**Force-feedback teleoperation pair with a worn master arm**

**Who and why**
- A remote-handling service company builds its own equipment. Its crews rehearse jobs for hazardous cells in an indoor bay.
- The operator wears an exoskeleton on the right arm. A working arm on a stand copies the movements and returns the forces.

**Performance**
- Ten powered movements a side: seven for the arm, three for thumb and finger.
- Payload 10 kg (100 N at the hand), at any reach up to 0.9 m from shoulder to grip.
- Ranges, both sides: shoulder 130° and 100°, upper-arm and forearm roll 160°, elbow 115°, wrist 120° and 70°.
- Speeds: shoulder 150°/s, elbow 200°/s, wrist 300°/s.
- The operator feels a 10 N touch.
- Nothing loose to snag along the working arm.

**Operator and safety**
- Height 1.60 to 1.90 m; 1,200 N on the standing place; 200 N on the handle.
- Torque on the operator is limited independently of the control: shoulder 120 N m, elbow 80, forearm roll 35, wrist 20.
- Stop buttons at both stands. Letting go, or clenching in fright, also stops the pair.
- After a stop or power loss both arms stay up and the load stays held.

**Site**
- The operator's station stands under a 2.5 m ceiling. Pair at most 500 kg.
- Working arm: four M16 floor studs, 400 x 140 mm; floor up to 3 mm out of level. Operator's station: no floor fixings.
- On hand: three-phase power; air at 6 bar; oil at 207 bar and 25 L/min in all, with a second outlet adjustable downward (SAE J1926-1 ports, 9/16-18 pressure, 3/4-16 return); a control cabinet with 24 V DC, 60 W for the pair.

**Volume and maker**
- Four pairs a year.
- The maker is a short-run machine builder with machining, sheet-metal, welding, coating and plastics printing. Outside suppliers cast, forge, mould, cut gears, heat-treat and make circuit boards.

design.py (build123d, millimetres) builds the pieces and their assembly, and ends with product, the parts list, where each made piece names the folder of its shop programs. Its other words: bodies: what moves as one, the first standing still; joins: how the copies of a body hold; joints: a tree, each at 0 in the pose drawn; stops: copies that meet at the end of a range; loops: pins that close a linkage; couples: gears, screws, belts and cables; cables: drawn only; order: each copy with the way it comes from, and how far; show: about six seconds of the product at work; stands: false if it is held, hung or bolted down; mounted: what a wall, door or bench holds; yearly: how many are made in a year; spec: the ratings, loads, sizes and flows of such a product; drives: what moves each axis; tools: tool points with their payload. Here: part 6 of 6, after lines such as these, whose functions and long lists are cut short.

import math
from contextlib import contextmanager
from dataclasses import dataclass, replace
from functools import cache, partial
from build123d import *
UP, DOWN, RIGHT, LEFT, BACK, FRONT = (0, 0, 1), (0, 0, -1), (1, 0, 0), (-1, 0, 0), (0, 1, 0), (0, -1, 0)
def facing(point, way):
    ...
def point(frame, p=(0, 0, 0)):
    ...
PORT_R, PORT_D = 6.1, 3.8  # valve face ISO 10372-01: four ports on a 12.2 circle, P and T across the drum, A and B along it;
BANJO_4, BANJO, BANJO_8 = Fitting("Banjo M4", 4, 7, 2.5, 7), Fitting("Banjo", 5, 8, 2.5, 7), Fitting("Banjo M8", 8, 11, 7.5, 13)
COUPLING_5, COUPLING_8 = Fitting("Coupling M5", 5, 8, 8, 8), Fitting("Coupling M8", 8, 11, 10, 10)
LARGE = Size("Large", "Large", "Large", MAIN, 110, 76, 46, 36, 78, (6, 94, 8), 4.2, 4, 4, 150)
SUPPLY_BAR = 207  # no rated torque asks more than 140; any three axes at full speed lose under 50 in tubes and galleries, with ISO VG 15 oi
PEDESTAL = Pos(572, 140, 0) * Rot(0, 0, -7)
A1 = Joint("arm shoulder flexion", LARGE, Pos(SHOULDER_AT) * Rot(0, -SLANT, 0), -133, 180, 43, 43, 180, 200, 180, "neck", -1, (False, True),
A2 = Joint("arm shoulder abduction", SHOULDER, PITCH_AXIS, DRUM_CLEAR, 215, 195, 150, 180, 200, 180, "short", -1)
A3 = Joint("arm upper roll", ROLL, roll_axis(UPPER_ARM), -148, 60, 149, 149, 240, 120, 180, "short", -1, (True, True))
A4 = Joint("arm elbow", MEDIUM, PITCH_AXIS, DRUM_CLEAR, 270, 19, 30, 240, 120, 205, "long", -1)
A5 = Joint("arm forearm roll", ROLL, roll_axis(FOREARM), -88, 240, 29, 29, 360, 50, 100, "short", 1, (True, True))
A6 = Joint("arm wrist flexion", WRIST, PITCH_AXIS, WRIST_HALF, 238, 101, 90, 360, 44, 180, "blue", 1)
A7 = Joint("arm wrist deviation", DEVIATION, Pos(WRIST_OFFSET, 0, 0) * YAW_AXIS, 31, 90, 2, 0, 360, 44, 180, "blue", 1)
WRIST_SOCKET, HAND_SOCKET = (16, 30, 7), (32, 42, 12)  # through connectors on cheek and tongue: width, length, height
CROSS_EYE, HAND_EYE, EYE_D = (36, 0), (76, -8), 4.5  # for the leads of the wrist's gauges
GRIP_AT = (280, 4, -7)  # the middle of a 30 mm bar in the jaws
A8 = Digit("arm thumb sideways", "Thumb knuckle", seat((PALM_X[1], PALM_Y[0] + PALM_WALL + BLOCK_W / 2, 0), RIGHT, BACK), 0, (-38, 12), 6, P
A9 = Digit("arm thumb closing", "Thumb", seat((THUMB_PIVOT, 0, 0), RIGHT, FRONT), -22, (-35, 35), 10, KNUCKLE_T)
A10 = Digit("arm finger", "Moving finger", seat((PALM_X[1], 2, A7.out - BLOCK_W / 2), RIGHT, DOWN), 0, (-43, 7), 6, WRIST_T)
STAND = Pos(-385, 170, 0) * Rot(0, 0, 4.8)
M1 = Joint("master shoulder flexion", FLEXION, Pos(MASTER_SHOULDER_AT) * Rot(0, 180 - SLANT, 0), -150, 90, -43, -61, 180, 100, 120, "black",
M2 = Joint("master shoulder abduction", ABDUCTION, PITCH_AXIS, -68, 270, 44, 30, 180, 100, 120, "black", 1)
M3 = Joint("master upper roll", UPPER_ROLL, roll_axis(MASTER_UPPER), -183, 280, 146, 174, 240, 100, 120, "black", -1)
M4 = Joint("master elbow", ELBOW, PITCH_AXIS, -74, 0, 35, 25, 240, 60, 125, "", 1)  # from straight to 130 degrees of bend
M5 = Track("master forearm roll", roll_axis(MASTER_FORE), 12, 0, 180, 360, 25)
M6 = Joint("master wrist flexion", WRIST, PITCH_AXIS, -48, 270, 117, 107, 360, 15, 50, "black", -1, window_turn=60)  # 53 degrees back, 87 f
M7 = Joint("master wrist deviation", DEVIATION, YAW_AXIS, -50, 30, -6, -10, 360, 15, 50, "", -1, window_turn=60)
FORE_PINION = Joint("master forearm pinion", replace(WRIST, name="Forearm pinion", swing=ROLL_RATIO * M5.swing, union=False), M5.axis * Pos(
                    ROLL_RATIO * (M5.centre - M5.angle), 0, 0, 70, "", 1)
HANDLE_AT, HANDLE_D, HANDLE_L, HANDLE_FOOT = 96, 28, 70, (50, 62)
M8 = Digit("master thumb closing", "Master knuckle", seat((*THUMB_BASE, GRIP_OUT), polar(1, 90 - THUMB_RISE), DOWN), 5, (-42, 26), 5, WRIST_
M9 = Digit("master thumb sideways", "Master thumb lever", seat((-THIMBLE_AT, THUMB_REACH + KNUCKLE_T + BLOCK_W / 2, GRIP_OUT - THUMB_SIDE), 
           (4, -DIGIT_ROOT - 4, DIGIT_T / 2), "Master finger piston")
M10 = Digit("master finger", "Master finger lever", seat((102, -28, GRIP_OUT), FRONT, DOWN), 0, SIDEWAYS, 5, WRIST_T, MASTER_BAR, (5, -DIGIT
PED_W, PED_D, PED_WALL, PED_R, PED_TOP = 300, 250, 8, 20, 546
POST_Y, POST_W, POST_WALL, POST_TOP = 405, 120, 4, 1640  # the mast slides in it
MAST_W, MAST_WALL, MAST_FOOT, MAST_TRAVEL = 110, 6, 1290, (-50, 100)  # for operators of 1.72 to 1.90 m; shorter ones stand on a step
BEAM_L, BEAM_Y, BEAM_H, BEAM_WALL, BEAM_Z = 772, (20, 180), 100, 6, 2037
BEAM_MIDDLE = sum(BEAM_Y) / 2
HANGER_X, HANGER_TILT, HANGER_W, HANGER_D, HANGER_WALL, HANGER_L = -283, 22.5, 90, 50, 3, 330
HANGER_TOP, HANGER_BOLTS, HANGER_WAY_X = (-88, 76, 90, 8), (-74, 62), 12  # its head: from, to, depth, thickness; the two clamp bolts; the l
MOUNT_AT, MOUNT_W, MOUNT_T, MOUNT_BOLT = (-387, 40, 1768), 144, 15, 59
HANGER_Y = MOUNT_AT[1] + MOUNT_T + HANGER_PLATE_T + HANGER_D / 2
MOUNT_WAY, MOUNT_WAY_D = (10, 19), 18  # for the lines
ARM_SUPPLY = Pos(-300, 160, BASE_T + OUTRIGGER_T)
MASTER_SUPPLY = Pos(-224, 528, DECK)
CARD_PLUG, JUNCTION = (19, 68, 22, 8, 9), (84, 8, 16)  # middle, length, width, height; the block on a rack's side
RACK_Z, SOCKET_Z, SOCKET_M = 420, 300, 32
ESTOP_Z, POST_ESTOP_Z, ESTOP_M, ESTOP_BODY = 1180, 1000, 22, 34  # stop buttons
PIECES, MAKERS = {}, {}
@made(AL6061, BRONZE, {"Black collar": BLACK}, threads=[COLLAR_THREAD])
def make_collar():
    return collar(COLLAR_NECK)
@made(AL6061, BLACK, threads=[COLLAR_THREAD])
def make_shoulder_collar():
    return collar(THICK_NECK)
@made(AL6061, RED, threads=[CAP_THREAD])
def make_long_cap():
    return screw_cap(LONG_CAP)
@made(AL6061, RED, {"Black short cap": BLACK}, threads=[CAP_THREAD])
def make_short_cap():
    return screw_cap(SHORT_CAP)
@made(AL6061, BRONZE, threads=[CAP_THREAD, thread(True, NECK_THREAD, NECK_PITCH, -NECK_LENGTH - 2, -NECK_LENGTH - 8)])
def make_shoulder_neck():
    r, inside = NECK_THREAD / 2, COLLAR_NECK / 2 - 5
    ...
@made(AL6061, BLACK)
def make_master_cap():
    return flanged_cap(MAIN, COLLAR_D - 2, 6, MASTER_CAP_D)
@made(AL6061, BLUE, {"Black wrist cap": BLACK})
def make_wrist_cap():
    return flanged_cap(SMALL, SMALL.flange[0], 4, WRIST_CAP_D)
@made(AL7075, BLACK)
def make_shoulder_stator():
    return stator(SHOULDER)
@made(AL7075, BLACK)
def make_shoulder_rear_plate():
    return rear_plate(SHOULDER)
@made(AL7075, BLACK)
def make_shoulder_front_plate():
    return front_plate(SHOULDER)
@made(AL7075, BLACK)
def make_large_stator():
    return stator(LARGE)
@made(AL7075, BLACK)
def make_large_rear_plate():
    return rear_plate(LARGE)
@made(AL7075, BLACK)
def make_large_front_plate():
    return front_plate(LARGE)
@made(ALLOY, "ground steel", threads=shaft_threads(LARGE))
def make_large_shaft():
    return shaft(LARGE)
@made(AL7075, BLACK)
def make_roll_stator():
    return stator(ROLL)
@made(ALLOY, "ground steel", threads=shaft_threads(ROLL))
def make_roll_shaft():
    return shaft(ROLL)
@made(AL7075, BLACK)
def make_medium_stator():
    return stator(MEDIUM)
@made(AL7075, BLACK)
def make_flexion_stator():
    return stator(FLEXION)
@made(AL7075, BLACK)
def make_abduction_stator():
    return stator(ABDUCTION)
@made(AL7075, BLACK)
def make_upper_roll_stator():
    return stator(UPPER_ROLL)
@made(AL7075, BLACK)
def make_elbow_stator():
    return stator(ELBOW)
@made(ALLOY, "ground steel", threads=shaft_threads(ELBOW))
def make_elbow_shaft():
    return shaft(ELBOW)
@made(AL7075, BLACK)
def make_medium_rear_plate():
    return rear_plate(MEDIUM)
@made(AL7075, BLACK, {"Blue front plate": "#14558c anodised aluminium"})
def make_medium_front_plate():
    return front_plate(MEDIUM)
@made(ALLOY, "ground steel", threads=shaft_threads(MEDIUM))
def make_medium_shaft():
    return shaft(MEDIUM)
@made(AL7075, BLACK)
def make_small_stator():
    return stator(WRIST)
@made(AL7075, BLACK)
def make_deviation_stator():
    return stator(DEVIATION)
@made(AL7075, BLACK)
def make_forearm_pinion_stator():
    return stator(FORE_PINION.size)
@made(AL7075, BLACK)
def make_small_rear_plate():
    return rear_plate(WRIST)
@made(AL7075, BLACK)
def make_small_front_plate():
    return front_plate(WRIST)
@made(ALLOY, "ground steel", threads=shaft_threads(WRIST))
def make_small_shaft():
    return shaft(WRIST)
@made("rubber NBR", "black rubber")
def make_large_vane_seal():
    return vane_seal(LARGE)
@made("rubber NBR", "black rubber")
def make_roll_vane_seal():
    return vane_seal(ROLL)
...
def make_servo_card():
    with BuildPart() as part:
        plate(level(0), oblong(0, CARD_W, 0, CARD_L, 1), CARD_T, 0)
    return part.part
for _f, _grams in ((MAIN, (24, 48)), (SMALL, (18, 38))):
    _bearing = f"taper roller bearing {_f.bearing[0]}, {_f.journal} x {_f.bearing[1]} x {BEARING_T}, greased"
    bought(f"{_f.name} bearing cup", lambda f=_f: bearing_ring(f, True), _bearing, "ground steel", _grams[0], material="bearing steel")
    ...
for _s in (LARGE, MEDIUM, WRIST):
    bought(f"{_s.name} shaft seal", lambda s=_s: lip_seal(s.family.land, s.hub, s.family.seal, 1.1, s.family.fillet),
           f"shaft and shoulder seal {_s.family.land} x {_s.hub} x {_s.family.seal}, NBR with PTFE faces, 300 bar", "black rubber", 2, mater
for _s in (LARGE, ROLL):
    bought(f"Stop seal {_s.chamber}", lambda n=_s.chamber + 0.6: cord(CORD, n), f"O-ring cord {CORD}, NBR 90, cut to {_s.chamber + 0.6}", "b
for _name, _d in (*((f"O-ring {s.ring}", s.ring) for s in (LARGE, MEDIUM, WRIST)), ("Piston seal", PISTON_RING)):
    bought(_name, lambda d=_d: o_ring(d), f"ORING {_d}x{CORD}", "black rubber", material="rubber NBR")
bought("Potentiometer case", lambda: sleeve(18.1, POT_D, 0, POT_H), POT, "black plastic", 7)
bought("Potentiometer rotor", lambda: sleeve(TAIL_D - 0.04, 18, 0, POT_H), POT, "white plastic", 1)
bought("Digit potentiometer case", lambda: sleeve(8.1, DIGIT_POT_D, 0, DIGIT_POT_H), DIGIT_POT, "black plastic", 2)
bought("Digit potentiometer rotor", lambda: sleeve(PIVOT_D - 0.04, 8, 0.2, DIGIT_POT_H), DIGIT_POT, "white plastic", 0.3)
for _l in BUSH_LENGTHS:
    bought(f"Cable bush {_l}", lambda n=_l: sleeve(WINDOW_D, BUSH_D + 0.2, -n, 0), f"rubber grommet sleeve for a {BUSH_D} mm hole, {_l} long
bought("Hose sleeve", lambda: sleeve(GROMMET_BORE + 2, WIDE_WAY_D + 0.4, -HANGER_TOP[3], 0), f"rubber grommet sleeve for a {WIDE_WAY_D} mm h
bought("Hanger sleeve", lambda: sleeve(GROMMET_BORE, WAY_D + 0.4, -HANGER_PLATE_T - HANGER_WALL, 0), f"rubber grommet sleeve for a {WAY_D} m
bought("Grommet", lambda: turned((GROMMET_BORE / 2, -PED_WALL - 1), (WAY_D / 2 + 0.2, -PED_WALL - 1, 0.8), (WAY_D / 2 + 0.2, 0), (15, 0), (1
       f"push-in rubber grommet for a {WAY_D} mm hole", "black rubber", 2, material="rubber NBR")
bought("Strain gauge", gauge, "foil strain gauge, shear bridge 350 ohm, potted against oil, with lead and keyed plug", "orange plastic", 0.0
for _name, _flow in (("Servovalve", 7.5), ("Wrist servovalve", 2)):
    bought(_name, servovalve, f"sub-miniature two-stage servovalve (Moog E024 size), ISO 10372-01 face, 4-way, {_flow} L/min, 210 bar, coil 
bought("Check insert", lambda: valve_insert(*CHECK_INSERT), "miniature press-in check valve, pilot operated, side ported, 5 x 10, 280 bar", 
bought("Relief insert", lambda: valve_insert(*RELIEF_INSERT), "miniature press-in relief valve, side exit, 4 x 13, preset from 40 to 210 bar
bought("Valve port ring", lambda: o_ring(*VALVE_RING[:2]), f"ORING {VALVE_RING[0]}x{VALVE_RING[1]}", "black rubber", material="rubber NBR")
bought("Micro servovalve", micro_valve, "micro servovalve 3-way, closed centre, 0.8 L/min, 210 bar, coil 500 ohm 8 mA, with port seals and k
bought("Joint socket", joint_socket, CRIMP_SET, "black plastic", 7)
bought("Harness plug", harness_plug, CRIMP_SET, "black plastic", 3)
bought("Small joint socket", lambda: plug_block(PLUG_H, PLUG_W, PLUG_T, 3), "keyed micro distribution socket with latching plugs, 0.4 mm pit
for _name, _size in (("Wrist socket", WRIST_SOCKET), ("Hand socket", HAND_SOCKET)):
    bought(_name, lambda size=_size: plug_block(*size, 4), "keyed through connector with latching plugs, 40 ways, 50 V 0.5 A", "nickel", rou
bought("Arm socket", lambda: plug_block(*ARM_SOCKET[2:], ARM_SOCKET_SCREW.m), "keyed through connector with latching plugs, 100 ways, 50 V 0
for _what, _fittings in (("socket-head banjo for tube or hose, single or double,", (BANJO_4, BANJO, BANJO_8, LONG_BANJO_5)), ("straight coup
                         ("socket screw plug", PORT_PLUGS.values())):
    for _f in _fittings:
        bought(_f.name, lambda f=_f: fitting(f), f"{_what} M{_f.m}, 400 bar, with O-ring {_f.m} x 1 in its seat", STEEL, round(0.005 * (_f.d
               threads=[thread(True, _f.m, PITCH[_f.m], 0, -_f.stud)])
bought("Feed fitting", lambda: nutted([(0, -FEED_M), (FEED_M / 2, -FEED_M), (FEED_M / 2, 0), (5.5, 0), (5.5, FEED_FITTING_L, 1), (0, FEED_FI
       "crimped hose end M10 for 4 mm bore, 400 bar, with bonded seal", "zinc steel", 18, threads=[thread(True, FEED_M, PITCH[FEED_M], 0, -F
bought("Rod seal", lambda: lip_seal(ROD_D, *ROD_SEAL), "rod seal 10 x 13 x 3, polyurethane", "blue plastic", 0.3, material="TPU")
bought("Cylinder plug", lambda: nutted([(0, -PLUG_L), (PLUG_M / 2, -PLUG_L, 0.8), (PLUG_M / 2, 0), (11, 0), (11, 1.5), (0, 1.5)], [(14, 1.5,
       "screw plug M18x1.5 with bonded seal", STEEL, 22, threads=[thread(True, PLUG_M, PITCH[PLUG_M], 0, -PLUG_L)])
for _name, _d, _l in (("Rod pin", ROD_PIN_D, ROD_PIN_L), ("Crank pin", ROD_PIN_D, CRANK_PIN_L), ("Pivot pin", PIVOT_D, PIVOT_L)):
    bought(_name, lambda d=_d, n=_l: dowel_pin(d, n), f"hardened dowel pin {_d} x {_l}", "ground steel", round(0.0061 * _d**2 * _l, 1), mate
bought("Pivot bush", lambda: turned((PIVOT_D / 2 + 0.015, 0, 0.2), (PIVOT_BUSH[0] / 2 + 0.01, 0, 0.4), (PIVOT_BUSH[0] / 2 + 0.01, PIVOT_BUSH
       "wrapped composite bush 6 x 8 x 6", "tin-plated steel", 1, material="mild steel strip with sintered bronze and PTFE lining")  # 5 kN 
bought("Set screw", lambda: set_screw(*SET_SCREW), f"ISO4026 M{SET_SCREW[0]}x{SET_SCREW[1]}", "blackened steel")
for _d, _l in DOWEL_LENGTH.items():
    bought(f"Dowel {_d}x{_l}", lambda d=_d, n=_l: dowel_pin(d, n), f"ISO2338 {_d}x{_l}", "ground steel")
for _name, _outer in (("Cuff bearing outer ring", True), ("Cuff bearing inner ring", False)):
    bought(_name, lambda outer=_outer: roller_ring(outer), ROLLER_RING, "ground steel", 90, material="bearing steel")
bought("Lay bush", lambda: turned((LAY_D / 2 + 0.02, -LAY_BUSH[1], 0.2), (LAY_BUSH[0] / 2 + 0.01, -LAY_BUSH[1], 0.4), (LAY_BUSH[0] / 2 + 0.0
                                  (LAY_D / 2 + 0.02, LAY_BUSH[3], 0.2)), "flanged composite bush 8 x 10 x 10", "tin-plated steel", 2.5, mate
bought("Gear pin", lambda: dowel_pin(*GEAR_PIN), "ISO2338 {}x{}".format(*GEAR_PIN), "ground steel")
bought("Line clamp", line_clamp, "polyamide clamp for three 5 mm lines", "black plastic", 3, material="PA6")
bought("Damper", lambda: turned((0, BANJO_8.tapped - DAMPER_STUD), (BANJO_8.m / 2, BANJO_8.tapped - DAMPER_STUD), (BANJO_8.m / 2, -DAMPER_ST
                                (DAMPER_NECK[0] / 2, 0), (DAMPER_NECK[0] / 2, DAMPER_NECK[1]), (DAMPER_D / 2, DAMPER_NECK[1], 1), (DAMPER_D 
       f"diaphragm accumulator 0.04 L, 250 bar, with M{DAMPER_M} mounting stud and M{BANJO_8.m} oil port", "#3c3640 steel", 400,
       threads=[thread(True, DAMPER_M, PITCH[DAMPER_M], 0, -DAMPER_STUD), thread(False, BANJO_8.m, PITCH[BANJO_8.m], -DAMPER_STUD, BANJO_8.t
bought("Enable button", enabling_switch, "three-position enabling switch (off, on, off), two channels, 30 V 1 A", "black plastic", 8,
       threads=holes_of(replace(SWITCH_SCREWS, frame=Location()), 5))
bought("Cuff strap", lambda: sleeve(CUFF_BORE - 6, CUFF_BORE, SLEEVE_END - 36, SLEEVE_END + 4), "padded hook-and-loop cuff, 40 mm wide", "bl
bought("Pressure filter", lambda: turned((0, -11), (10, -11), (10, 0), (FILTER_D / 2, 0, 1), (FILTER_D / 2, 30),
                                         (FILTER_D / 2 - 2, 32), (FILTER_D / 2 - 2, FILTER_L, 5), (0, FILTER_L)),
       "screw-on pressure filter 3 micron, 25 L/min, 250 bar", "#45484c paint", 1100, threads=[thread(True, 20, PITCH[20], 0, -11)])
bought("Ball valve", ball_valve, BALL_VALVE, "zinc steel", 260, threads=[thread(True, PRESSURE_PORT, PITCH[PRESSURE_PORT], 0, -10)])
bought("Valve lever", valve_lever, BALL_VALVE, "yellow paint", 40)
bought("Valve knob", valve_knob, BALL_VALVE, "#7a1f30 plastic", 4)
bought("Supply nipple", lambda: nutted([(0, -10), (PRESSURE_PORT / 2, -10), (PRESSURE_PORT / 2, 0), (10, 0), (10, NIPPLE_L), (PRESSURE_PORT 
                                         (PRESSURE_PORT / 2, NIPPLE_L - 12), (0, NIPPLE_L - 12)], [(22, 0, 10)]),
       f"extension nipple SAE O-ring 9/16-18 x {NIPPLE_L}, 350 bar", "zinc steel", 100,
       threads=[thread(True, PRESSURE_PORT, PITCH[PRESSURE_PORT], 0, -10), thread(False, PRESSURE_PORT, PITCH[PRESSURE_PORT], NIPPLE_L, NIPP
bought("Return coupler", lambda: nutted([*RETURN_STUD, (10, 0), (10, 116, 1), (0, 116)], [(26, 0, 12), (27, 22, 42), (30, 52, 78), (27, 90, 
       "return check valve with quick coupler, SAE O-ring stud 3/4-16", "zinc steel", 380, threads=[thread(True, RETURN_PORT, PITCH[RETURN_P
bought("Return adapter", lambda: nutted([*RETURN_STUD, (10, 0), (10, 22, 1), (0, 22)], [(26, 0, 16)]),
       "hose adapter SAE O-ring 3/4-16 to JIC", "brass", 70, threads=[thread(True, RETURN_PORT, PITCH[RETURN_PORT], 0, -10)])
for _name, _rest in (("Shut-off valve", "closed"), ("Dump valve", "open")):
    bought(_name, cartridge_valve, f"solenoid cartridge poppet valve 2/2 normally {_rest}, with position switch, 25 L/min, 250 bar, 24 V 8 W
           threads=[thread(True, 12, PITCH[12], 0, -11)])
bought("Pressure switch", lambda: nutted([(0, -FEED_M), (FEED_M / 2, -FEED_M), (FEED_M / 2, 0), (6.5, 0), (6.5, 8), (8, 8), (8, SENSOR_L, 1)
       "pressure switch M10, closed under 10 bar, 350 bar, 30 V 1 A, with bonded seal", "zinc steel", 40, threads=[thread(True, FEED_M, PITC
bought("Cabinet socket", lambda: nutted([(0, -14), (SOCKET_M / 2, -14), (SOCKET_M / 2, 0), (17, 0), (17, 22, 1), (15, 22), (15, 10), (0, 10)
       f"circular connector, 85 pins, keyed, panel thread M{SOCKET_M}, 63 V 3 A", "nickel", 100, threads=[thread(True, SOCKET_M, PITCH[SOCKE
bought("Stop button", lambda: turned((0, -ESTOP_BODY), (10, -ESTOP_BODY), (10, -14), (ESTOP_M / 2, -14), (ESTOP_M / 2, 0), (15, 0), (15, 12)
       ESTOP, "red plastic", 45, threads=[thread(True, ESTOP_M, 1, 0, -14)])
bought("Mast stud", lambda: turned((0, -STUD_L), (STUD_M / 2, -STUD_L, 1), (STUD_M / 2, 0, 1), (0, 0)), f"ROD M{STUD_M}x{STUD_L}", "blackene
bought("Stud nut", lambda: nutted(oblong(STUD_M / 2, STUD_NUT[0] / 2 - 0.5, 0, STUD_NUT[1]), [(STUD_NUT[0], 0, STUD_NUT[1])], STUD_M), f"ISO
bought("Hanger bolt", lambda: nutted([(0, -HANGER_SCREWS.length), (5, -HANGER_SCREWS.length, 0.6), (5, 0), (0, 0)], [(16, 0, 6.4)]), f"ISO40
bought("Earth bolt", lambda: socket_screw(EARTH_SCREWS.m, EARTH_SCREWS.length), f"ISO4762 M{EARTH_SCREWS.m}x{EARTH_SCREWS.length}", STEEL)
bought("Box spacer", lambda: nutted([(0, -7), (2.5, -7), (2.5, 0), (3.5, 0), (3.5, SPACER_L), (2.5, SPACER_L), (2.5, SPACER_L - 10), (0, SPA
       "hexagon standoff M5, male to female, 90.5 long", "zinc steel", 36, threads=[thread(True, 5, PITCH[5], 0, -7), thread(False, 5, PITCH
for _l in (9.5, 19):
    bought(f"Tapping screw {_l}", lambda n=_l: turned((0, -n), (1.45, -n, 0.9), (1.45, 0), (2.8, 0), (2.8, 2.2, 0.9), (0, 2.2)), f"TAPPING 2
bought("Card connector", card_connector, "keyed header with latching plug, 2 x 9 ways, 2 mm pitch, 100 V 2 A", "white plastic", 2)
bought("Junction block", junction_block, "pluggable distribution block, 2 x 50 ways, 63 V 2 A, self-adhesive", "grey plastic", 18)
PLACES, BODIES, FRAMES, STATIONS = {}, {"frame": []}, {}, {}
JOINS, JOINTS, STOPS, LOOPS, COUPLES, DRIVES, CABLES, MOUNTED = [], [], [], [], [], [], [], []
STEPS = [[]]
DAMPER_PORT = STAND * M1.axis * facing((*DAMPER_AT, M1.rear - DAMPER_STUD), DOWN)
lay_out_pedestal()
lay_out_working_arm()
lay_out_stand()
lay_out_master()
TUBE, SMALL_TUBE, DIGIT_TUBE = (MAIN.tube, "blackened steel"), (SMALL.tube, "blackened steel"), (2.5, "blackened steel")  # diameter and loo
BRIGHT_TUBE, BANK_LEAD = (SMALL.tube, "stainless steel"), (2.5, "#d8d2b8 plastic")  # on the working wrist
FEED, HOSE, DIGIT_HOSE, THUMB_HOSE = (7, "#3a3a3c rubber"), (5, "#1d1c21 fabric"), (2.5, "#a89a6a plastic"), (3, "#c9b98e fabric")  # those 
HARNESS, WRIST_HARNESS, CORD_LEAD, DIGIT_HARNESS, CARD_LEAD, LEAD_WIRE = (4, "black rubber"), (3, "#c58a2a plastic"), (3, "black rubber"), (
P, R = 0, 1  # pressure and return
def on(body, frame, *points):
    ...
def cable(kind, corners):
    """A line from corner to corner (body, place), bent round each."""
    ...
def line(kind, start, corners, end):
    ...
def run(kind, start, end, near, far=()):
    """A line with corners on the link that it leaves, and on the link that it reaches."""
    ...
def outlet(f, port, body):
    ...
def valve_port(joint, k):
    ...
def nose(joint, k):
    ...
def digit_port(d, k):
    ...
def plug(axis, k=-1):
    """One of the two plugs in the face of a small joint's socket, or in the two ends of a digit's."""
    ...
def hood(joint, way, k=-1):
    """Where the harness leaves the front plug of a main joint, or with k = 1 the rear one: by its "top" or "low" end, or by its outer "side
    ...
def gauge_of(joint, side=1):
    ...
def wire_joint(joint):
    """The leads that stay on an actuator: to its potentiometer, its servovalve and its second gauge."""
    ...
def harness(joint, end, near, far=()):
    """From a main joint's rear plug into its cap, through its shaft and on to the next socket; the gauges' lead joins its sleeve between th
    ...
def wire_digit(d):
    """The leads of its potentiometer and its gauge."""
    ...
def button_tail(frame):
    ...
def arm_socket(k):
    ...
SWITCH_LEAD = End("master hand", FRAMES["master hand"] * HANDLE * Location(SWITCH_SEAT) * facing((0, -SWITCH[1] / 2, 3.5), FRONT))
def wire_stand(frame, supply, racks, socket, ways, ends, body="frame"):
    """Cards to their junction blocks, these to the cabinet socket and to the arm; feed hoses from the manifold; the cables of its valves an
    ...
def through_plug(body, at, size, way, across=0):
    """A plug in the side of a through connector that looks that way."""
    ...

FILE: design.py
def wire_working_arm():
    (hx, hz), back, (cx, cy) = HOSE_WAY, PED_D / 2, CROWN_WAY
    out, fixed = PED_W / 2 + JUNCTION_Z - JUNCTION[2] - 18, lambda *points: on("frame", PEDESTAL, *points)
    inward = lambda side, y, x: fixed((side * out, y, RACK_Z - JUNCTION_Y), (side * (out - 2), y, RACK_WAY_Z), (side * x, y, RACK_WAY_Z))
    ways = {"socket": [(0, 4, inward(1, 4, 60)), (1, -4, inward(-1, 4, 60))],
            "arm": (0, -4, inward(1, -4, 20) + fixed((-14, -8, 420), (-20, -12, 640), (cx, cy + 7, 1000), (-40, -37, 1133), (-18, 70, 1311))),
            "branch": (1, 4, inward(-1, -4, 40) + fixed((-17, -10, 530))),
            "dump": [(hx - 60, back + 80, hz + 14), (hx, back + 50, hz + 6), (hx, 60, hz + 6), (0, 50, SOCKET_Z - 5)],
            "stop": [(20, 30, ESTOP_Z), (cx, cy - 7, 1158), (cx, cy - 7, 1000), (-24, -34, 640), (-10, -40, 400), (0, 20, SOCKET_Z + 5)],
            "feed": lambda k: fixed((hx - 60 + k, back + 100 + k, hz - 3), (hx + k, back + 60 + k / 2, hz - 3), (hx + k, 40, hz - 3), (k - 24, -24, 400), (k - 24, -24, 640), (cx + k, cy, 1000)),
            "feed ends": [[(-36, -44, 1124), (-189, -2, 1303)], [(-45, -49, 1131), (-45, -50, 1144), (-76, -43, 1180), (-189, -16, 1302)]]}
    wire_stand(PEDESTAL, PEDESTAL * ARM_SUPPLY, [PEDESTAL * side * PEDESTAL_RACK for side in SIDES], PEDESTAL * facing((0, back, SOCKET_Z), BACK), ways,
               {"stop": button_tail(PEDESTAL * CHEEK_STOP), "arm": arm_socket(-1), "feed": A1})
    cable(HARNESS, arm_socket(1).approach + fixed((-21, 67, 1331), (-140, 66, 1343), (-186, 37, 1354)) + hood(A1, "low").approach)
    harness(A1, hood(A2, "side"), [(0, 0, -106), (-21, -9, -68), (-56, -18, -38)])
    run(TUBE, nose(A1, P), valve_port(A2, P), [(-6, 7, -90), (-17, 15, -65), (-35, 27, -62), (-64, 46, -57)])
    run(TUBE, nose(A1, R), valve_port(A2, R), [(5, -5, -107), (-8, 16, -69), (-43, 41, -52)])
    harness(A2, hood(A3, "low"), [(0, 0, 78), (92, -2, 75), (147, 50, -26), (164, 34, -64), (190, 22, -57)])
    run(TUBE, nose(A2, P), valve_port(A3, P), [(57, 5, 75), (97, 3, 76), (110, 7, 56), (130, 33, 15), (147, 55, -24), (157, 54, -39)])
    run(TUBE, nose(A2, R), valve_port(A3, R), [(94, -7, 78), (101, -1, 60), (109, 17, 31), (116, 27, 19), (146, 62, -25)])
    harness(A3, hood(A4, "top"), [(0, 0, -130)])
    run(TUBE, nose(A3, P), valve_port(A4, P), [(0, -7, -121), (-8, 39, -76)])
    run(TUBE, nose(A3, R), valve_port(A4, R), [(0, 8, -123), (6, 41, -65)])
    harness(A4, hood(A5, "low"), [(0, 0, 79), (44, 0, 75), (60, -11, 48), (78, -36, 33), (93, -60, 7), (113, -58, 6), (132, -60, -9)])
    run(TUBE, nose(A4, P), valve_port(A5, P), [(43, -5, 77), (57, -1, 73), (64, -5, 56), (69, -42, 37), (99, -53, 39)])
    run(TUBE, nose(A4, R), valve_port(A5, R), [(34, 6, 77), (48, 6, 75), (58, -8, 43), (74, -42, 30), (96, -60, 27)])
    harness(A5, plug(A6), [(0, 0, -71), (3, 5, -55)])
    run(SMALL_TUBE, nose(A5, P), valve_port(A6, P), [(-5, -3, -54), (-8, 32, -58), (-20, 33, -47)])
    run(SMALL_TUBE, nose(A5, R), valve_port(A6, R), [(7, 4, -57), (-3, 30, -51)])
    wrist, hand = partial(through_plug, "arm wrist yoke", WRIST_SOCKET_AT, WRIST_SOCKET), partial(through_plug, "arm wrist cross", HAND_SOCKET_AT, HAND_SOCKET)
    run(CORD_LEAD, plug(A6, 1), wrist(BACK), [(5, 18, -50), (27, 16, -27), (46, 15, -5), (45, 14, -62)])
    for k in (-4.5, -1.5, 1.5, 4.5):  # the harness crosses the wrist as a bank of four leads, which rolls on the drum
        run(BANK_LEAD, wrist(RIGHT, k), plug(A7), [(44, 36 - k, -50), (66, 30 - k, 14)], [(33, -21, -42 + k / 2)])
    run(BRIGHT_TUBE, nose(A6, P), valve_port(A7, P), [(-2, -18, 57), (1, -37, 56), (31, -28, -26), (49, -44, -30)])
    run(BRIGHT_TUBE, nose(A6, R), valve_port(A7, R), [(12, -32, 55), (24, -61, 30), (36, -49, -25)])
    run(LEAD_WIRE, gauge_of(A6), plug(A7), [(16.5, 0, 54), (*CROSS_EYE, 54), (*CROSS_EYE, 36), (33, -6, 27), (32, -13, -4), (35, -15, -32), (36, -16, -41)])
    run(CORD_LEAD, plug(A7, 1), hand(LEFT, 10), [(20, -41, -43), (104, -67, -30)])
    run(SMALL_TUBE, nose(A7, P), digit_port(A10, P), [(73, 39, 45), (102, 29, 4)])
    run(SMALL_TUBE, nose(A7, R), digit_port(A10, R), [(45, 27, 52), (73, 46, 44), (92, 27, 3)])
    run(CORD_LEAD, hand(LEFT, -10), plug(A10), [(129, -66, -25), (113, 2, -23), (98, 45, -56)], [(61, 47, 48), (82, 47, 42), (88, 33, 4), (89, 17, 1), (92, -12, 5)])
    run(LEAD_WIRE, gauge_of(A7), plug(A10), [(16.5, 0, 43), (*HAND_EYE, 43), (*HAND_EYE, 26), (90, -16, 4)])
    run(DIGIT_TUBE, digit_port(A10, P), digit_port(A8, P), [(113, -21, 9)])
    run(DIGIT_TUBE, digit_port(A10, R), digit_port(A8, R), [(99, -21, 9)])
    run(DIGIT_HARNESS, plug(A10), plug(A8), [(91, -16, 6), (92, -20, -4), (93, -25, -14)])
    run(DIGIT_HOSE, digit_port(A8, P), digit_port(A9, P), [(156, -16, 8)], [(65, -20, 29)])
    run(DIGIT_HOSE, digit_port(A8, R), digit_port(A9, R), [(111, -23, 29)])
    run(DIGIT_HARNESS, plug(A8, 1), plug(A9), [(96, -49, -17), (135, -45, -25)], [(-1, 4, 24), (30, -20, 17)])

def wire_master():
    """In the post the lines lie in a zigzag with 110 mm to spare, for the mast's rise of 100; in the beam they bow out as the hanger slides in."""
    back, beam, mx, mz = POST_Y + POST_W / 2, BEAM_Z + BEAM_H / 2, MOUNT_AT[0] + MOUNT_WAY[0], MOUNT_AT[2] + MOUNT_WAY[1]
    end, top, mid, z, way_x = BEAM_L / 2 - 100, beam + JUNCTION_Y, BEAM_MIDDLE, POST_WAY_Z, HANGER_X + HANGER_WAY_X
    fixed, mast = lambda *points: on("frame", STAND, *points), lambda *points: on("mast", STAND, *points)
    zigzag = lambda x: fixed(*[(x, POST_Y + 34 * (-1) ** j, 420 + 72 * j) for j in range(8)], (x, POST_Y, POST_ESTOP_Z))
    round_rack = lambda x, y: mast((x * (end + 70), mid + 32 * y, top), (x * (end + 70), mid + 66 * y, top), (x * end, mid + 62 * y, beam))
    down = lambda k: mast((k, mid + 20, beam + 5), (k, POST_Y + 24, beam + 5), (5 * k, POST_Y + 10, MAST_FOOT + 100)) + zigzag(5 * k)[::-1] + fixed((4 * k, POST_Y + 16, SOCKET_Z + 60))
    hanger = lambda x, y, z: on("hanger", STAND, (way_x + x, HANGER_Y + y, beam + z), (way_x + x, HANGER_Y + y, BEAM_Z - 30), (mx + x, HANGER_Y + y, mz - y))
    ways = {"socket": [(0, 32, round_rack(1, 1) + down(3.5)), (1, -32, round_rack(-1, 1) + down(-3.5))],
            "arm": (1, 32, round_rack(-1, -1) + mast((-190, mid - 50, beam), (-190, HANGER_Y - 12, beam)) + hanger(0, -5, 0) + on("hanger", STAND, (-377, 32, 1792), (-367, 7, 1789), (-364, -31, 1765), (-377, -62, 1745))),
            "branch": (0, -32, round_rack(1, -1) + mast((-150, mid - 62, beam), (-190, mid - 36, beam))),
            "dump": [(-60, back + 130, z + 14), (0, back + 50, z + 6), (0, POST_Y + 10, z + 6), (0, POST_Y + 4, SOCKET_Z - 40)],
            "stop": [(0, POST_Y - 12, POST_ESTOP_Z), (-36, POST_Y - 12, POST_ESTOP_Z + 30), (-36, POST_Y + 2, SOCKET_Z + 25)],
            "feed": lambda k: fixed((k - 60, back + 160 + k, z - 3), (k, back + 60 + k / 2, z - 3), (k, POST_Y - 12, z - 3), (k, POST_Y - 12, SOCKET_Z + 50)) + zigzag(k)
            + mast((k, POST_Y - 12, MAST_FOOT + 100), (k, POST_Y - 12, beam - 3), (k, mid - k, beam - 3), (-140, HANGER_Y + 6 - k, beam + k)) + hanger(-k, 2, k),
            "feed ends": [[(-380, -27, 1785), (-379, -88, 1774), (-431, -141, 1758)], [(-373, -80, 1785), (-390, -112, 1778), (-420, -141, 1769)]]}
    wire_stand(STAND, STAND * MASTER_SUPPLY, [STAND * BEAM_END * side * BEAM_RACK for side in SIDES], STAND * Pos(0, POST_Y, 0) * POST_SOCKET, ways,
               {"stop": button_tail(STAND * Pos(0, POST_Y, 0) * POST_STOP), "arm": hood(M1, "top"), "feed": M1}, "mast")
    line(SMALL_TUBE, outlet(BANJO_8, DAMPER_PORT, "hanger"), on("hanger", STAND, (-486, -224, 1743), (-468, -181, 1732)), valve_port(M1, P))
    harness(M1, hood(M2, "top"), [(0, 0, -130), (21, 92, -127)])
    run(TUBE, nose(M1, P), valve_port(M2, P), [(13, 95, -129), (5, 162, -81)])
    run(TUBE, nose(M1, R), valve_port(M2, R), [(12, 41, -123), (6, 92, -125), (14, 132, -95), (13, 166, -65)])
    harness(M2, hood(M3, "low"), [(0, 0, -46), (45, -49, -1), (67, -55, 23), (92, -40, 25)])
    run(TUBE, nose(M2, P), valve_port(M3, P), [(14, -23, -46), (62, -63, -21)])
    run(TUBE, nose(M2, R), valve_port(M3, R), [(40, -40, -40), (63, -50, -33)])
    harness(M3, hood(M4, "side"), [(0, 0, -161), (33, 86, -67)])
    run(TUBE, nose(M3, P), valve_port(M4, P), [(1, 18, -164), (28, 75, -88), (38, 120, -47), (48, 165, -20)])
    run(TUBE, nose(M3, R), valve_port(M4, R), [(7, 1, -164), (32, 50, -114), (66, 163, -10)])
    harness(M4, plug(FORE_PINION), [(0, 0, -60), (-1, 11, -51), (-50, 73, -54), (-75, 77, -55), (-110, 71, -55), (-112, 68, -71)])
    run(SMALL_TUBE, nose(M4, P), valve_port(FORE_PINION, P), [(-7, -4, -56), (-96, 21, -50), (-124, 57, -57), (-134, 69, -65), (-138, 72, -105)])
    run(SMALL_TUBE, nose(M4, R), valve_port(FORE_PINION, R), [(-13, 4, -56), (-40, 7, -49), (-59, 9, -46), (-100, 22, -46), (-134, 61, -57)])
    run(SMALL_TUBE, nose(M6, P), valve_port(M7, P), [(24, -81, -35), (40, -130, -52)])
    run(SMALL_TUBE, nose(M6, R), valve_port(M7, R), [(18, -44, -31), (17, -64, -30), (15, -128, -37)])
    run(LEAD_WIRE, gauge_of(M6), plug(M7), [(17, -10, -37), (31, -56, -17), (42, -85, -3), (46, -90, 1), (52, -96, 6)])
    run(SMALL_TUBE, nose(M7, P), digit_port(M10, P), [(34, 9, -32), (62, 22, -37), (71, 25, -44), (80, 8, -73)])
    run(SMALL_TUBE, nose(M7, R), digit_port(M10, R), [(43, 5, -28), (66, 19, -37), (71, 19, -62), (86, 17, -74)])
    run(LEAD_WIRE, gauge_of(M7), plug(M10), [(19, 2, -39), (41, 6, -34), (53, 10, -36), (67, 15, -39), (77, 19, -52), (80, 23, -68), (83, 27, -76)])
    run(DIGIT_TUBE, digit_port(M10, P), digit_port(M8, P), [(64, -52, -71)])
    run(DIGIT_TUBE, digit_port(M10, R), digit_port(M8, R), [(89, 0, -80), (47, -65, -82)])
    run(DIGIT_HARNESS, plug(M10), plug(M8), [(87, 25, -80), (49, -65, -77), (23, -106, -74)])
    run(DIGIT_HARNESS, SWITCH_LEAD, plug(M10), [(106, 27, 0), (116, 40, 0), (73, 25, -42), (73, 45, -105)])
    # Two hoses and the harness pass the clamp behind the cuff, and hang in a free loop of 340 mm to the wrist; at the ends of the roll their way round the cuff is 290
    run(HOSE, nose(M4, P), valve_port(M6, P), [(25, 53, -47), (39, 96, -25), (39, 96, 72)], [(-128, 114, -104)])
    run(HOSE, nose(M4, R), valve_port(M6, R), [(22, 69, -47), (39, 102, -26), (39, 102, 72)], [(-126, 122, -110)])
    run(CORD_LEAD, plug(FORE_PINION, 1), plug(M6), [(-119, 71, -69), (-103, 77, -51), (-40, 73, -49), (20, 89, -49), (39, 108, -19), (39, 108, 72)], [(-122, 102, -92)])
    run(LEAD_WIRE, gauge_of(FORE_PINION), plug(FORE_PINION, 1), [(8, 14, -318), (-8, 23, -316), (-17, 28, -315)], [(-123, 63, -80)])
    run(WRIST_HARNESS, plug(M6, 1), plug(M7), [(-41, 102, -47)], [(-34, 9, -64), (-34, -104, -32), (-36, -110, -8), (-33, -112, 22), (3, -110, 39), (50, -100, 8)])
    run(WRIST_HARNESS, plug(M7, 1), plug(M10), [(57, -106, 9)], [(35, 2, -71), (52, 37, -35), (67, 29, -71), (80, 28, -79)])
    run(THUMB_HOSE, digit_port(M8, P), digit_port(M9, P), [(2, -87, -81), (17, -74, -100), (35, -37, -102), (45, -63, -93)], [(-36, 42, 40), (-52, 58, 5), (-44, 95, -23), (-45, 98, -38)])
    run(THUMB_HOSE, digit_port(M8, R), digit_port(M9, R), [(2, -121, -84), (8, -85, -97), (10, -63, -100)], [(3, -8, 38), (14, 3, 30), (-27, 54, 34), (-50, 51, 27), (-30, 100, -17)])
    run(DIGIT_HARNESS, plug(M8, 1), plug(M9), [(25, -109, -44)], [(-23, -14, -47), (-48, 59, -21), (-55, 81, -14), (-49, 136, -13)])


wire_working_arm()
wire_master()
for _joint in (A1, A2, A3, A4, A5, A6, A7, M1, M2, M3, M4, FORE_PINION, M6, M7):
    wire_joint(_joint)
for _digit in (A8, A9, A10, M8, M9, M10):
    wire_digit(_digit)

def copies(piece):
    shape = MAKERS[piece]()
    return [place * shape for place in PLACES[piece]]


if __name__ == "__main__":
    assembly = Compound(children=[
        *copies("Collar"),  # Collar
        *copies("Black collar"),  # Black collar
        *copies("Shoulder collar"),  # Shoulder collar
        *copies("Long cap"),  # Long cap
        *copies("Short cap"),  # Short cap
        *copies("Black short cap"),  # Black short cap
        *copies("Shoulder neck"),  # Shoulder neck
        *copies("Master cap"),  # Master cap
        *copies("Wrist cap"),  # Wrist cap
        *copies("Black wrist cap"),  # Black wrist cap
        *copies("Shoulder stator"),  # Shoulder stator
        *copies("Shoulder rear plate"),  # Shoulder rear plate
        *copies("Shoulder front plate"),  # Shoulder front plate
        *copies("Large stator"),  # Large stator
        *copies("Large rear plate"),  # Large rear plate
        *copies("Large front plate"),  # Large front plate
        *copies("Large shaft"),  # Large shaft
        *copies("Roll stator"),  # Roll stator
        *copies("Roll shaft"),  # Roll shaft
        *copies("Medium stator"),  # Medium stator
        *copies("Flexion stator"),  # Flexion stator
        *copies("Abduction stator"),  # Abduction stator
        *copies("Upper roll stator"),  # Upper roll stator
        *copies("Elbow stator"),  # Elbow stator
        *copies("Elbow shaft"),  # Elbow shaft
        *copies("Medium rear plate"),  # Medium rear plate
        *copies("Medium front plate"),  # Medium front plate
        *copies("Blue front plate"),  # Blue front plate
        *copies("Medium shaft"),  # Medium shaft
        *copies("Small stator"),  # Small stator
        *copies("Deviation stator"),  # Deviation stator
        *copies("Forearm pinion stator"),  # Forearm pinion stator
        *copies("Small rear plate"),  # Small rear plate
        *copies("Small front plate"),  # Small front plate
        *copies("Small shaft"),  # Small shaft
        *copies("Large vane seal"),  # Large vane seal
        *copies("Roll vane seal"),  # Roll vane seal
        *copies("Medium vane seal"),  # Medium vane seal
        *copies("Small vane seal"),  # Small vane seal
        *copies("Elbow vane seal"),  # Elbow vane seal
        *copies("Main lock manifold"),  # Main lock manifold
        *copies("Small lock manifold"),  # Small lock manifold
        *copies("Main torque flange"),  # Main torque flange
        *copies("Small torque flange"),  # Small torque flange
        *copies("Saddle ear"),  # Saddle ear
        *copies("Drum ear"),  # Drum ear
        *copies("Upper arm ear"),  # Upper arm ear
        *copies("Saddle"),  # Saddle
        *copies("Front cheek"),  # Front cheek
        *copies("Rear cheek"),  # Rear cheek
        *copies("Bracket shield"),  # Bracket shield
        *copies("Shoulder yoke"),  # Shoulder yoke
        *copies("Shoulder ear"),  # Shoulder ear
        *copies("Upper arm plate"),  # Upper arm plate
        *copies("Shoulder cover"),  # Shoulder cover
        *copies("Shoulder panel"),  # Shoulder panel
        *copies("Elbow block"),  # Elbow block
        *copies("Elbow side plate"),  # Elbow side plate
        *copies("Elbow shroud"),  # Elbow shroud
        *copies("Forearm plate"),  # Forearm plate
        *copies("Elbow cover"),  # Elbow cover
        *copies("Wrist yoke"),  # Wrist yoke
        *copies("Wrist ear"),  # Wrist ear
        *copies("Wrist yoke cheek"),  # Wrist yoke cheek
        *copies("Wrist cross plate"),  # Wrist cross plate
        *copies("Wrist cross ear"),  # Wrist cross ear
        *copies("Hand plate"),  # Hand plate
        *copies("Palm"),  # Palm
        *copies("Palm cover"),  # Palm cover
        *copies("Jaw pad"),  # Jaw pad
        *copies("Fixed finger"),  # Fixed finger
        *copies("Digit cylinder"),  # Digit cylinder
        *copies("Digit piston"),  # Digit piston
        *copies("Master thumb piston"),  # Master thumb piston
        *copies("Master finger piston"),  # Master finger piston
        *copies("Rod link"),  # Rod link
        *copies("Thumb knuckle"),  # Thumb knuckle
        *copies("Thumb"),  # Thumb
        *copies("Moving finger"),  # Moving finger
        *copies("Master knuckle"),  # Master knuckle
        *copies("Thumb bracket"),  # Thumb bracket
        *copies("Master thumb lever"),  # Master thumb lever
        *copies("Thimble"),  # Thimble
        *copies("Master finger lever"),  # Master finger lever
        *copies("Finger ring"),  # Finger ring
        *copies("Mounting plate"),  # Mounting plate
        *copies("Master ear"),  # Master ear
        *copies("Master gusset"),  # Master gusset
        *copies("Master shoulder leg"),  # Master shoulder leg
        *copies("Master back plate"),  # Master back plate
        *copies("Master shoulder web"),  # Master shoulder web
        *copies("Line cover"),  # Line cover
        *copies("Master shoulder shell"),  # Master shoulder shell
        *copies("Master drop plate"),  # Master drop plate
        *copies("Master roll ear"),  # Master roll ear
        *copies("Roll carrier"),  # Roll carrier
        *copies("Master elbow strut"),  # Master elbow strut
        *copies("Master elbow ear"),  # Master elbow ear
        *copies("Master elbow cap"),  # Master elbow cap
        *copies("Master elbow plate"),  # Master elbow plate
        *copies("Roll housing"),  # Roll housing
        *copies("Pinion guard"),  # Pinion guard
        *copies("Master forearm ear"),  # Master forearm ear
        *copies("Forearm pinion"),  # Forearm pinion
        *copies("Cuff pinion"),  # Cuff pinion
        *copies("Lay pinion"),  # Lay pinion
        *copies("Lay shaft"),  # Lay shaft
        *copies("Cuff housing"),  # Cuff housing
        *copies("Cuff retainer"),  # Cuff retainer
        *copies("Cuff cover"),  # Cuff cover
        *copies("Cuff gear"),  # Cuff gear
        *copies("Cuff sleeve"),  # Cuff sleeve
        *copies("Cuff rim"),  # Cuff rim
        *copies("Bar clamp"),  # Bar clamp
        *copies("Master forearm bar"),  # Master forearm bar
        *copies("Master wrist ear"),  # Master wrist ear
        *copies("Master gimbal plate"),  # Master gimbal plate
        *copies("Master gimbal ear"),  # Master gimbal ear
        *copies("Gimbal cover"),  # Gimbal cover
        *copies("Grip plate"),  # Grip plate
        *copies("Hand cover"),  # Hand cover
        *copies("Handle foot"),  # Handle foot
        *copies("Handle"),  # Handle
        *copies("Pedestal base"),  # Pedestal base
        *copies("Pedestal tube"),  # Pedestal tube
        *copies("Pedestal flange"),  # Pedestal flange
        *copies("Column flange"),  # Column flange
        *copies("Column tube"),  # Column tube
        *copies("Column crown"),  # Column crown
        *copies("Pad foam"),  # Pad foam
        *copies("Pad top foam"),  # Pad top foam
        *copies("Pad skin"),  # Pad skin
        *copies("Side box"),  # Side box
        *copies("Outrigger"),  # Outrigger
        *copies("Supply manifold"),  # Supply manifold
        *copies("Platform"),  # Platform
        *copies("Step bearer"),  # Step bearer
        *copies("Step board"),  # Step board
        *copies("Timber"),  # Timber
        *copies("Post foot"),  # Post foot
        *copies("Mast liner"),  # Mast liner
        *copies("Mast key"),  # Mast key
        *copies("Post"),  # Post
        *copies("Post lug"),  # Post lug
        *copies("Mast lug"),  # Mast lug
        *copies("Mast"),  # Mast
        *copies("Mast cap"),  # Mast cap
        *copies("Jib"),  # Jib
        *copies("Beam"),  # Beam
        *copies("Beam cap"),  # Beam cap
        *copies("Hanger head"),  # Hanger head
        *copies("Slot nut"),  # Slot nut
        *copies("Hanger"),  # Hanger
        *copies("Hanger plate"),  # Hanger plate
        *copies("Card rack"),  # Card rack
        *copies("Card keeper"),  # Card keeper
        *copies("Servo card"),  # Servo card
        *copies("Main bearing cup"),  # Main bearing cup
        *copies("Main bearing cone"),  # Main bearing cone
        *copies("Main bearing shim"),  # Main bearing shim
        *copies("Main bearing shield"),  # Main bearing shield
        *copies("Main rotary seal"),  # Main rotary seal
        *copies("Main port ring"),  # Main port ring
        *copies("Expander 5"),  # Expander 5
        *copies("Locknut KMK5"),  # Locknut KMK5
        *copies("Locknut KMK6"),  # Locknut KMK6
        *copies("Small bearing cup"),  # Small bearing cup
        *copies("Small bearing cone"),  # Small bearing cone
        *copies("Small bearing shim"),  # Small bearing shim
        *copies("Small bearing shield"),  # Small bearing shield
        *copies("Small rotary seal"),  # Small rotary seal
        *copies("Small port ring"),  # Small port ring
        *copies("Expander 3"),  # Expander 3
        *copies("Locknut KMK3"),  # Locknut KMK3
        *copies("Locknut KMK4"),  # Locknut KMK4
        *copies("Large shaft seal"),  # Large shaft seal
        *copies("Medium shaft seal"),  # Medium shaft seal
        *copies("Small shaft seal"),  # Small shaft seal
        *copies("Stop seal 36"),  # Stop seal 36
        *copies("Stop seal 22"),  # Stop seal 22
        *copies("O-ring 78"),  # O-ring 78
        *copies("O-ring 59"),  # O-ring 59
        *copies("O-ring 45"),  # O-ring 45
        *copies("Piston seal"),  # Piston seal
        *copies("Potentiometer case"),  # Potentiometer case
        *copies("Potentiometer rotor"),  # Potentiometer rotor
        *copies("Digit potentiometer case"),  # Digit potentiometer case
        *copies("Digit potentiometer rotor"),  # Digit potentiometer rotor
        *copies("Cable bush 7"),  # Cable bush 7
        *copies("Cable bush 10"),  # Cable bush 10
        *copies("Hose sleeve"),  # Hose sleeve
        *copies("Hanger sleeve"),  # Hanger sleeve
        *copies("Grommet"),  # Grommet
        *copies("Strain gauge"),  # Strain gauge
        *copies("Servovalve"),  # Servovalve
        *copies("Wrist servovalve"),  # Wrist servovalve
        *copies("Check insert"),  # Check insert
        *copies("Relief insert"),  # Relief insert
        *copies("Valve port ring"),  # Valve port ring
        *copies("Micro servovalve"),  # Micro servovalve
        *copies("Joint socket"),  # Joint socket
        *copies("Harness plug"),  # Harness plug
        *copies("Small joint socket"),  # Small joint socket
        *copies("Wrist socket"),  # Wrist socket
        *copies("Hand socket"),  # Hand socket
        *copies("Arm socket"),  # Arm socket
        *copies("Banjo M4"),  # Banjo M4
        *copies("Banjo"),  # Banjo
        *copies("Banjo M8"),  # Banjo M8
        *copies("Long banjo M5"),  # Long banjo M5
        *copies("Coupling M5"),  # Coupling M5
        *copies("Coupling M8"),  # Coupling M8
        *copies("Port plug M4"),  # Port plug M4
        *copies("Port plug M8"),  # Port plug M8
        *copies("Feed fitting"),  # Feed fitting
        *copies("Rod seal"),  # Rod seal
        *copies("Cylinder plug"),  # Cylinder plug
        *copies("Rod pin"),  # Rod pin
        *copies("Crank pin"),  # Crank pin
        *copies("Pivot pin"),  # Pivot pin
        *copies("Pivot bush"),  # Pivot bush
        *copies("Set screw"),  # Set screw
        *copies("Dowel 3x8"),  # Dowel 3x8
        *copies("Dowel 5x10"),  # Dowel 5x10
        *copies("Cuff bearing outer ring"),  # Cuff bearing outer ring
        *copies("Cuff bearing inner ring"),  # Cuff bearing inner ring
        *copies("Lay bush"),  # Lay bush
        *copies("Gear pin"),  # Gear pin
        *copies("Line clamp"),  # Line clamp
        *copies("Damper"),  # Damper
        *copies("Enable button"),  # Enable button
        *copies("Cuff strap"),  # Cuff strap
        *copies("Pressure filter"),  # Pressure filter
        *copies("Ball valve"),  # Ball valve
        *copies("Valve lever"),  # Valve lever
        *copies("Valve knob"),  # Valve knob
        *copies("Supply nipple"),  # Supply nipple
        *copies("Return coupler"),  # Return coupler
        *copies("Return adapter"),  # Return adapter
        *copies("Shut-off valve"),  # Shut-off valve
        *copies("Dump valve"),  # Dump valve
        *copies("Pressure switch"),  # Pressure switch
        *copies("Cabinet socket"),  # Cabinet socket
        *copies("Stop button"),  # Stop button
        *copies("Mast stud"),  # Mast stud
        *copies("Stud nut"),  # Stud nut
        *copies("Hanger bolt"),  # Hanger bolt
        *copies("Earth bolt"),  # Earth bolt
        *copies("Box spacer"),  # Box spacer
        *copies("Tapping screw 9.5"),  # Tapping screw 9.5
        *copies("Tapping screw 19"),  # Tapping screw 19
        *copies("Card connector"),  # Card connector
        *copies("Junction block"),  # Junction block
        *copies("Screw M12x25"),  # Screw M12x25
        *copies("Screw M4x10"),  # Screw M4x10
        *copies("Screw M5x8"),  # Screw M5x8
        *copies("Screw M8x20"),  # Screw M8x20
        *copies("Screw M6x30"),  # Screw M6x30
        *copies("Screw M12x30"),  # Screw M12x30
        *copies("Screw M6x70"),  # Screw M6x70
        *copies("Screw M3x12"),  # Screw M3x12
        *copies("Screw M4x30"),  # Screw M4x30
        *copies("Screw M6x16"),  # Screw M6x16
        *copies("Screw M6x20"),  # Screw M6x20
        *copies("Screw M6x12"),  # Screw M6x12
        *copies("Screw M4x16"),  # Screw M4x16
        *copies("Screw M6x55"),  # Screw M6x55
        *copies("Screw M4x12"),  # Screw M4x12
        *copies("Screw M2.5x5"),  # Screw M2.5x5
        *copies("Screw M5x70"),  # Screw M5x70
        *copies("Screw M3x10"),  # Screw M3x10
        *copies("Screw M5x16"),  # Screw M5x16
        *copies("Screw M4x65"),  # Screw M4x65

        *copies("Screw M4x25"),  # Screw M4x25
        *copies("Screw M4x20"),  # Screw M4x20
        *copies("Screw M5x12"),  # Screw M5x12
        *copies("Screw M2.5x10"),  # Screw M2.5x10
        *copies("Screw M5x20"),  # Screw M5x20
        *copies("Screw M6x10"),  # Screw M6x10
        *copies("Screw M8x16"),  # Screw M8x16
        *copies("Screw M8x100"),  # Screw M8x100
        *copies("Screw M5x10"),  # Screw M5x10
        *copies("Screw M5x55"),  # Screw M5x55
        *copies("Screw M3x16"),  # Screw M3x16
        *copies("Screw M3x8"),  # Screw M3x8
        *copies("Screw M3x20"),  # Screw M3x20
        *copies("Screw M6x40"),  # Screw M6x40
        *copies("Screw M2.5x8"),  # Screw M2.5x8
        *copies("Screw M3x40"),  # Screw M3x40
    ])


def copied(shoulder=(0, 0, 0), elbow=0, wrist=(0, 0, 0), grip=0):
    angles = (*shoulder, elbow, *wrist)
    pose = {joint.name: angle for joints in ((A1, A2, A3, A4, A5, A6, A7), (M1, M2, M3, M4, M5, M6, M7)) for joint, angle in zip(joints, angles)}
    pose[M1.name] *= -1  # the master's first axis looks the other way
    return pose | {f"{d.name} piston": grip * share for d, share in ((A8, 0.2), (A9, 1), (A10, 0.25), (M8, -1), (M9, 0.2), (M10, 0.25))}


SHOULDER_AXIS, SHOULDER_ROTOR = PEDESTAL * A1.mount, PLACES["Large shaft"][0]
OIL_WAY = 3  # the least bore of a main joint's passages

# Rails: 24 V DC to each stand's socket: 0.9 A to the cards from the control cabinet, always on, and 0.7 A to the supply's two valves from the pair's own fused unit beside it, through
#   the safety relay. Each card has a 200 mA fuse, and makes 12 V (70 mA) and 6 V, its signal zero.
# Each of the 20 axes: servovalve coil (500 ohm, 8 mA) on its card's driver, potentiometer and gauge bridge (350 ohm) on its card's inputs;
#   all by the card's lead, the rack's junction block, the arm's harness (AWG 36 cores, 0.2 A) and the joint's socket. Commands and readings go to the cabinet by the stand's socket.
# Shut-off valve (closed without current) and dump valve (open without current), 0.33 A each, their position switches and the pressure switch: one cable from the socket, looped through the dump valve's plug.
# A socket's 85 pins: command, feed-forward, angle, torque and zero of ten cards 50; 24 V and ground 4; the cards' healthy loop 2; the two valves 4; their switches 4; pressure switch 2;
#   stop button 4; enabling switch 4 (master only); screen and earth 2: 76 on the master, 72 on the arm.
# Inputs of the safety relay, 30 mA each, all closed when all is well: the stop buttons on the shoulder bracket and on the post (own cables to the sockets), the master handle's
#   enabling switch (in its harness), and each stand's healthy loop, which runs through a 1 A relay contact on each of its ten cards: an open wiper, a blown fuse, a pulled card
#   or a broken wire opens it. Any of them stops the pump and drops both valves: one blocks the inlet, the other vents feed and damper, and either alone takes the pressure off.
#   The relay resets only if both position switches and the pressure switch have answered. The cards hold the pose while the pressure falls; then the lock manifolds' pilot checks shut,
#   and both arms rest on trapped oil; the digits go slack. There are no friction brakes and no fans.
# Force on the operator: each joint's cross-port reliefs, and for its digits the master's 140 bar, set the "peak" of its drive; each stator's stop, and each of the master's pistons, ends the joint's range.
product = {
    "name": "Hydraulic teleoperation arm with exoskeleton master",
    "yearly": 4,
    "pieces": {name: PIECES[name] for name in PLACES},
    "bodies": BODIES,
    "joins": JOINS,
    "joints": JOINTS,
    "stops": STOPS,
    "loops": LOOPS,
    "couples": COUPLES,
    "drives": DRIVES,  # a digit's drive stands at its piston, in newtons
    "tools": [{"on": "Palm-1", "at": point(FRAMES["arm hand"], GRIP_AT), "payload_kg": 10},
              {"on": "Handle-1", "at": point(FRAMES["master hand"], (HANDLE_AT, 0, 0)), "payload_kg": 2}],
    "cables": CABLES,
    "order": STEPS[0],
    "show": [{"move": copied((12, -10, -14), 20, (-35, -20, 15), -2), "seconds": 1.5},
             {"move": copied((12, -10, -14), 20, (-35, -20, 15), 5), "seconds": 0.6},
             {"move": copied((32, -16, 14), -46, (60, -45, -25), 5), "seconds": 1.8},
             {"move": copied((18, 6, 8), -10, (20, 10, 10), -2), "seconds": 1.2},
             {"move": copied(), "seconds": 1}],
    "stands": False,  # the pedestal needs its four anchors
    "mounted": MOUNTED,
    "spec": {"grams": 401000,
             "volts": 24, "watts": 43,  # from the cabinet, for the cards; the valves have their own unit
             "flows": [{"of": "oil", "bar": SUPPLY_BAR, "bore": OIL_WAY, "in": point(SHOULDER_AXIS * inlet, (0, 0, -BANJO_8.stud - 1)), "out": point(SHOULDER_ROTOR * nose, (0, 0, -COUPLING_5.stud - 2))}
                       for inlet, nose in zip(LARGE.valve_ports(), LARGE.nose_ports())]  # pressure and return through the first axis; then from its valve to its vane
             + [{"of": "oil", "bar": SUPPLY_BAR, "bore": OIL_WAY, "in": point(SHOULDER_AXIS * LARGE.valve, (0.2, -PORT_R, -1)), "out": point(SHOULDER_AXIS, (LARGE.bore / 2 - 8, -8, LARGE.middle))}],
             "loads": [{"on": "Palm-1", "newtons": 100, "way": DOWN}, {"on": "Handle-1", "newtons": 200, "way": DOWN}, {"on": "Platform-1", "newtons": 1200, "way": DOWN}, {"on": "Step board-1", "newtons": 1200, "way": DOWN}]},
}
